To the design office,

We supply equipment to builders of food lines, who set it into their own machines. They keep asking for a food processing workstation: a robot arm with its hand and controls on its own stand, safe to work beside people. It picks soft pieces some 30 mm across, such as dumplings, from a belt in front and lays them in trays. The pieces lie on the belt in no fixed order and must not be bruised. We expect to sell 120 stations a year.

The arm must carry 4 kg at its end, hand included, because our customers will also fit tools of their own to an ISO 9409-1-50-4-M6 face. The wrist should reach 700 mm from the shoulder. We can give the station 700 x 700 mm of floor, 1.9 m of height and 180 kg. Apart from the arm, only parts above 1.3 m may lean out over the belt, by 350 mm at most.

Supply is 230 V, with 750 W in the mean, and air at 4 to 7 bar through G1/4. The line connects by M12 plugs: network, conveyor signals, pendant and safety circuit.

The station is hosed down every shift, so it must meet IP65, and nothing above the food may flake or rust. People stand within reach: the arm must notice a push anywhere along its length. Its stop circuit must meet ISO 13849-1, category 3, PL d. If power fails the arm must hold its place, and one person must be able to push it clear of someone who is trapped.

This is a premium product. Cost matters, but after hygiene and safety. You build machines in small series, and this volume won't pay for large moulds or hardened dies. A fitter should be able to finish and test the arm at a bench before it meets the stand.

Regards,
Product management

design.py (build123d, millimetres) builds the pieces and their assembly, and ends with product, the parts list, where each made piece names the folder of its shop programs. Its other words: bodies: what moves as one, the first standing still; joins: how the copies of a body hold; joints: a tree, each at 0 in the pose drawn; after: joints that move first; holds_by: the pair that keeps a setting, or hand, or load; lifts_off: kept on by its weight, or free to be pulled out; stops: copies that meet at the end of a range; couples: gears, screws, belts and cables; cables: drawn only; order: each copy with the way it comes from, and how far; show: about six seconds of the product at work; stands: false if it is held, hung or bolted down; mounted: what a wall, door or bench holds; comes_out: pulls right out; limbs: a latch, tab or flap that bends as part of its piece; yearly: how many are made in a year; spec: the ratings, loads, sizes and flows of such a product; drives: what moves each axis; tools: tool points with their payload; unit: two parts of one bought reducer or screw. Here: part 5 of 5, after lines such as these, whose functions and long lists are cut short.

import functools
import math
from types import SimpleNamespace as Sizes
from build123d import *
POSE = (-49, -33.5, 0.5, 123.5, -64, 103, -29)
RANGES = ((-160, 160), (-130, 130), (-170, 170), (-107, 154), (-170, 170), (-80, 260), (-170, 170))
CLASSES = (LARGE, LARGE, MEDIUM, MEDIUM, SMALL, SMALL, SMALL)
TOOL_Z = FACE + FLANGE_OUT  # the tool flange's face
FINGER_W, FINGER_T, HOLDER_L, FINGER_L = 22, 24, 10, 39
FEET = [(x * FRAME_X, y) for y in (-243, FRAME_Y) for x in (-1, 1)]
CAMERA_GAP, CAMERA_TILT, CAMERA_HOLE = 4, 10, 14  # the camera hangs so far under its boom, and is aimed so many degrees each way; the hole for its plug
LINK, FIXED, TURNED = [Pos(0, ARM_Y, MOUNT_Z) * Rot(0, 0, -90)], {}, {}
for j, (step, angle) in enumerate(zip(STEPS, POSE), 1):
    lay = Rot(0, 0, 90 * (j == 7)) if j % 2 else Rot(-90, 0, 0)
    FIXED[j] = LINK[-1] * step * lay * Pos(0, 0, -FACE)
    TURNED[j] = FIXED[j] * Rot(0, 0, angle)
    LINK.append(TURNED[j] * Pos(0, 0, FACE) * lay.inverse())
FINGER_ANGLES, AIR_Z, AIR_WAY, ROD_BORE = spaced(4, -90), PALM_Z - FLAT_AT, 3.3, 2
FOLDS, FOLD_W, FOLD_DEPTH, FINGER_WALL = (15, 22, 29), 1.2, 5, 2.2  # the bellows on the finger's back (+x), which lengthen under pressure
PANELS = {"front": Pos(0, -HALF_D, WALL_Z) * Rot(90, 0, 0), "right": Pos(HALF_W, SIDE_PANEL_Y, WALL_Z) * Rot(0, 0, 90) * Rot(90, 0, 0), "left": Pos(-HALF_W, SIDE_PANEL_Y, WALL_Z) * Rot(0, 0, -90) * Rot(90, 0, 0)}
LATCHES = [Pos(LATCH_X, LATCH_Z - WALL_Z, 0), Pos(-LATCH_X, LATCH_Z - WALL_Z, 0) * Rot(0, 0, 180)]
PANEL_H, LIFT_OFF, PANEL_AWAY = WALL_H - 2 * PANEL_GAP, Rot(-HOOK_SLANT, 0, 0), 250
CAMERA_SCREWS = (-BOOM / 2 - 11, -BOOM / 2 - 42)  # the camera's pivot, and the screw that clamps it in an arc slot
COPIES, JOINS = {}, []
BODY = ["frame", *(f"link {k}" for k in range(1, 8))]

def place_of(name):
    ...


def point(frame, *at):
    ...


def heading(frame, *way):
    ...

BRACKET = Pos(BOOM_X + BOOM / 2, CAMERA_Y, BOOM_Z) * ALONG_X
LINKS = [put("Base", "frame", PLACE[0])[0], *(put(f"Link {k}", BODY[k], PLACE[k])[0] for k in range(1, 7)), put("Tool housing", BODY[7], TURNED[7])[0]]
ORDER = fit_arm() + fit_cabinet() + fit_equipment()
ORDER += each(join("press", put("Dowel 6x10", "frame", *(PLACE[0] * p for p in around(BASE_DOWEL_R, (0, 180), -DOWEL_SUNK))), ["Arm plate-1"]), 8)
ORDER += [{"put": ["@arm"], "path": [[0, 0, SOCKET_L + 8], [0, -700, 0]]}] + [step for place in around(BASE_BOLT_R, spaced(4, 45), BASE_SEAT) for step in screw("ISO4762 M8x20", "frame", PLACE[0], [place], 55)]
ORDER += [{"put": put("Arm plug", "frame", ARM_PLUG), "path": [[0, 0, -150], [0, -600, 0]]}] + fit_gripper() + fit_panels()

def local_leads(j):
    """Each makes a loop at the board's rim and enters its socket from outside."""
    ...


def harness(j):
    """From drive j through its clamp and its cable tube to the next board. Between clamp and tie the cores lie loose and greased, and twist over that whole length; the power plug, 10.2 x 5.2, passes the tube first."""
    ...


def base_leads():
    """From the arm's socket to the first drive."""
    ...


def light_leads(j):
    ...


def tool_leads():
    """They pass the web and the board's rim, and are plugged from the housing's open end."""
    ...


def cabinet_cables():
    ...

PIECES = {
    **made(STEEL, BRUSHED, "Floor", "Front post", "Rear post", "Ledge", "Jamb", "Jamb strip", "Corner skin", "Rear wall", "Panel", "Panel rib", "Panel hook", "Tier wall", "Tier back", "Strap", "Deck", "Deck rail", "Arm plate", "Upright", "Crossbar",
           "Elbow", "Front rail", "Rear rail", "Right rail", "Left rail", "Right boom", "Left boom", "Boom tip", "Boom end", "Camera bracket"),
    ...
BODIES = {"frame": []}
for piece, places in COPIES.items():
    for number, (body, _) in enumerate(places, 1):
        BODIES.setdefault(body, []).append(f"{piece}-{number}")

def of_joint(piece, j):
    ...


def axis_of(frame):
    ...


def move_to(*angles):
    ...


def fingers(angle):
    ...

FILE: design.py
# Supply: 230 V 10 A by a hard-wired lead -> gland -> isolator -> breaker -> filter -> arm controller, and the 24 V 10 A logic supply; earth -> terminals -> a lug on the floor, and from the floor a plug-on lead to each panel.
# Drive rail, 48 V, 10 A mean and 25 A for 4 s: arm controller -> fuse -> contactor A -> contactor B -> inrush limiter -> brake chopper -> arm plug and socket -> two cores of 1.5 mm2, with XT30 plugs -> bridges 1 to 7 in a chain.
#   The limiter charges the bridges' 420 uF with 2.2 A at most, so the contactors close on no surge.
#   A bridge draws its motor's power, not its phase current. J1, J2 and J4 together at peak torque and full speed take 1.15 kW; the controller plans its paths under 1.2 kW, and under 400 W in the mean.
# Hold rail, 48 V 1.3 A: arm controller -> fuse -> the second poles of contactors A and B -> arm plug and socket -> the five-core signal cable -> drive boards 1 to 7 -> sensor board. The CAN FD bus, 5 Mbit/s, runs in that cable.
#   It alone feeds the brakes, the gate drivers and the logic; the drive rail has no way into it, so a moving arm can't keep them alive.
# 24 V: terminals -> safety relay, network switch, vision computer, cooler. The controller's 24 V outputs and inputs reach the air valve, the dome lamp, the start button and the safety relay's signal contact.
# Each drive board: its bridge -> motor (10 or 7 A peak); its brake switch -> brake (24 V by chopping, 0.25 A); 3.3 V -> encoder read board and two torque pickups; its light switch -> the LED strip of the joint before.
# Sensor board: 3.3 V -> six force pickups and the guide button; its light switch -> J7's LED strip. The camera takes PoE from the network switch.
# The stop button's two channels and the reset button go to the safety relay, which drops both contactors: bridges and brakes lose their rails, and the brakes close. The chopper, on the arm's side, takes what the motors return.
#   The contactors' mirror contacts lie in series in the relay's feedback loop: with one welded, the other still cuts both rails and the relay doesn't reset (category 3, PL d to ISO 13849-1).
#   Its other two-channel inputs take the line's stop button and a guard or scanner at the safety socket, and the pendant's stop button and enabling switch; its stop output goes to the line.
# To the line: network socket -> network switch; line socket (conveyor inputs and outputs) and pendant socket -> arm controller.
# Release: hold supply -> backup battery (1.3 A for 25 minutes, with mains on or off) -> the key's two NO contacts in series -> the hold rail on the arm's side. Its NC contact lies in the stop circuit, so the drives stay dead.
#   The key stays put, and the same person goes to the arm. While the guide button is held, each drive whose torque sensor feels a push lets its brake slip in pulses, with its windings shorted.
# Air: bulkhead -> filter -> at line pressure to the valve's pilot and ejector, and through the regulator to its pressure port; valve -> air coupling -> one 4 mm tube through all joints -> tool flange -> palm -> hollow rods -> fingers.
#   The valve's exhaust leaves by the second bulkhead.
CABLES = [*base_leads(), *(lead for j in range(1, 8) for lead in (*harness(j), *light_leads(j), *local_leads(j))), *tool_leads(), *cabinet_cables()]

product = {
    "name": "Food processing cobot workstation",
    "yearly": 120,
    "pieces": PIECES,
    "bodies": BODIES,
    "joins": JOINS,
    "joints": [
        *({"name": f"J{j}", "type": "hinge", "on": BODY[j - 1], "moves": BODY[j], **axis_of(FIXED[j]), "range": [end - POSE[j - 1] for end in RANGES[j - 1]]} for j in range(1, 8)),
        *({"name": f"rotor {j}", "type": "hinge", "on": BODY[j - 1], "moves": f"rotor {j}", **axis_of(FIXED[j] * Pos(0, 0, CLASSES[j - 1].brake_z))} for j in range(1, 8)),
        *({"name": f"{side} panel", "type": "slide", "on": "frame", "moves": f"{side} panel", **axis_of(frame * LIFT_OFF), "range": [0, PANEL_AWAY], "lifts_off": True, "comes_out": True,
           "after": {f"{side} latch {n}": 90 for n in (1, 2)}} for side, frame in PANELS.items()),
        *({"name": f"{side} latch {n}", "type": "hinge", "on": f"{side} panel", "moves": f"{side} latch {n}", **axis_of(frame * latch), "range": [0, 90], "holds_by": [f"Latch body-{2 * i + n}", f"Latch handle-{2 * i + n}"]}
          for i, (side, frame) in enumerate(PANELS.items()) for n, latch in enumerate(LATCHES, 1)),
        {"name": "camera", "type": "hinge", "on": "frame", "moves": "camera", **axis_of(BRACKET * Pos(0, CAMERA_SCREWS[0], 0)), "range": [-CAMERA_TILT, CAMERA_TILT], "holds_by": ["Cap screw M3x8-2", "Camera bracket-1"]},
    ],
    "stops": [*({"joint": f"{side} panel", "at": 0, "between": [f"Panel hook-{2 * n - 1}", f"Jamb-{n}"]} for n, side in enumerate(PANELS, 1)),
              *({"joint": "camera", "at": end, "between": ["Cap screw M3x8-2", "Camera bracket-1"]} for end in (-CAMERA_TILT, CAMERA_TILT))],
    "couples": [{"follows": f"rotor {j}", "drive": f"J{j}", "ratio": CLASSES[j - 1].ratio, "between": [of_joint("Wave generator", j), of_joint("Circular spline", j)], "unit": True} for j in range(1, 8)],
    # Rated: the motor's torque x ratio x 0.7, which is under each gear's mean limit. The peaks are the controller's limits; at J5 to J7 it plans with 37 and keeps 39 for a stop.
    # Stretched out with 4 kg, gripper included, J2 holds 97 N m of its 107, and J3 and J4 hold 46 of their 56.
    # The brakes hold 145, 80 and 40 N m at the joint; slipping in an emergency stop they load the gears with 207, 115 and 58.
    "drives": [{"joint": f"J{j}", "by": [of_joint("Stator", j), of_joint("Rotor", j)], "rated": s.rated, "peak": s.peak, "speed": s.speed, "brake": True} for j, s in enumerate(CLASSES, 1)],
    "limbs": [{"name": f"finger {n}", "of": f"Soft finger-{n}", "box": [[-FINGER_T, -FINGER_W, FOLDS[0]], [FINGER_T, FINGER_W, FINGER_L + 1]],
               "at": point(place, -FINGER_T / 2, 0, FOLDS[0]), "axis": heading(place, 0, -1, 0), "range": [0, 14]} for n, (_, place) in enumerate(COPIES["Soft finger"], 1)],
    "tools": [{"on": "Tool flange-1", "at": point(TURNED[7], 0, 0, TOOL_Z), "payload_kg": 4}],
    # The feet are anchored to the floor, which keeps the station aligned with the line.
    "stands": False,
    "mounted": [f"Foot pad-{n}" for n in range(1, len(FEET) + 1)],
    "cables": CABLES,
    "order": ORDER,
    "show": [
        {"move": move_to(-35, -50, 10, 95, -10, 55, 0), "seconds": 1.3},
        {"move": move_to(-35, -68, 10, 78, -10, 56, 0), "seconds": 0.7},
        {"move": fingers(14), "seconds": 0.4},
        {"move": move_to(-35, -50, 10, 95, -10, 55, 0), "seconds": 0.6},
        {"move": move_to(40, -50, -20, 95, 25, 55, 170), "seconds": 1.4},
        {"move": move_to(40, -68, -20, 78, 25, 56, 170), "seconds": 0.6},
        {"move": fingers(0), "seconds": 0.3},
        {"move": move_to(*POSE), "seconds": 1.6},
    ],
    # Mass: the arm's 21 kg, and an estimate of 124 kg for cabinet, frame, electrics and gripper.
    "spec": {"grams": 145000, "volts": 230, "watts": 750, "ip": 65, "mates": [["Tool flange-1", "PCD 50"]],
             "flows": [{"of": "air", "bar": 1.2, "in": point(place_of("Air fitting-1"), 0, 0, 0), "out": point(place_of("Soft finger-1"), 0, 0, FOLDS[0]), "bore": ROD_BORE}]},
}
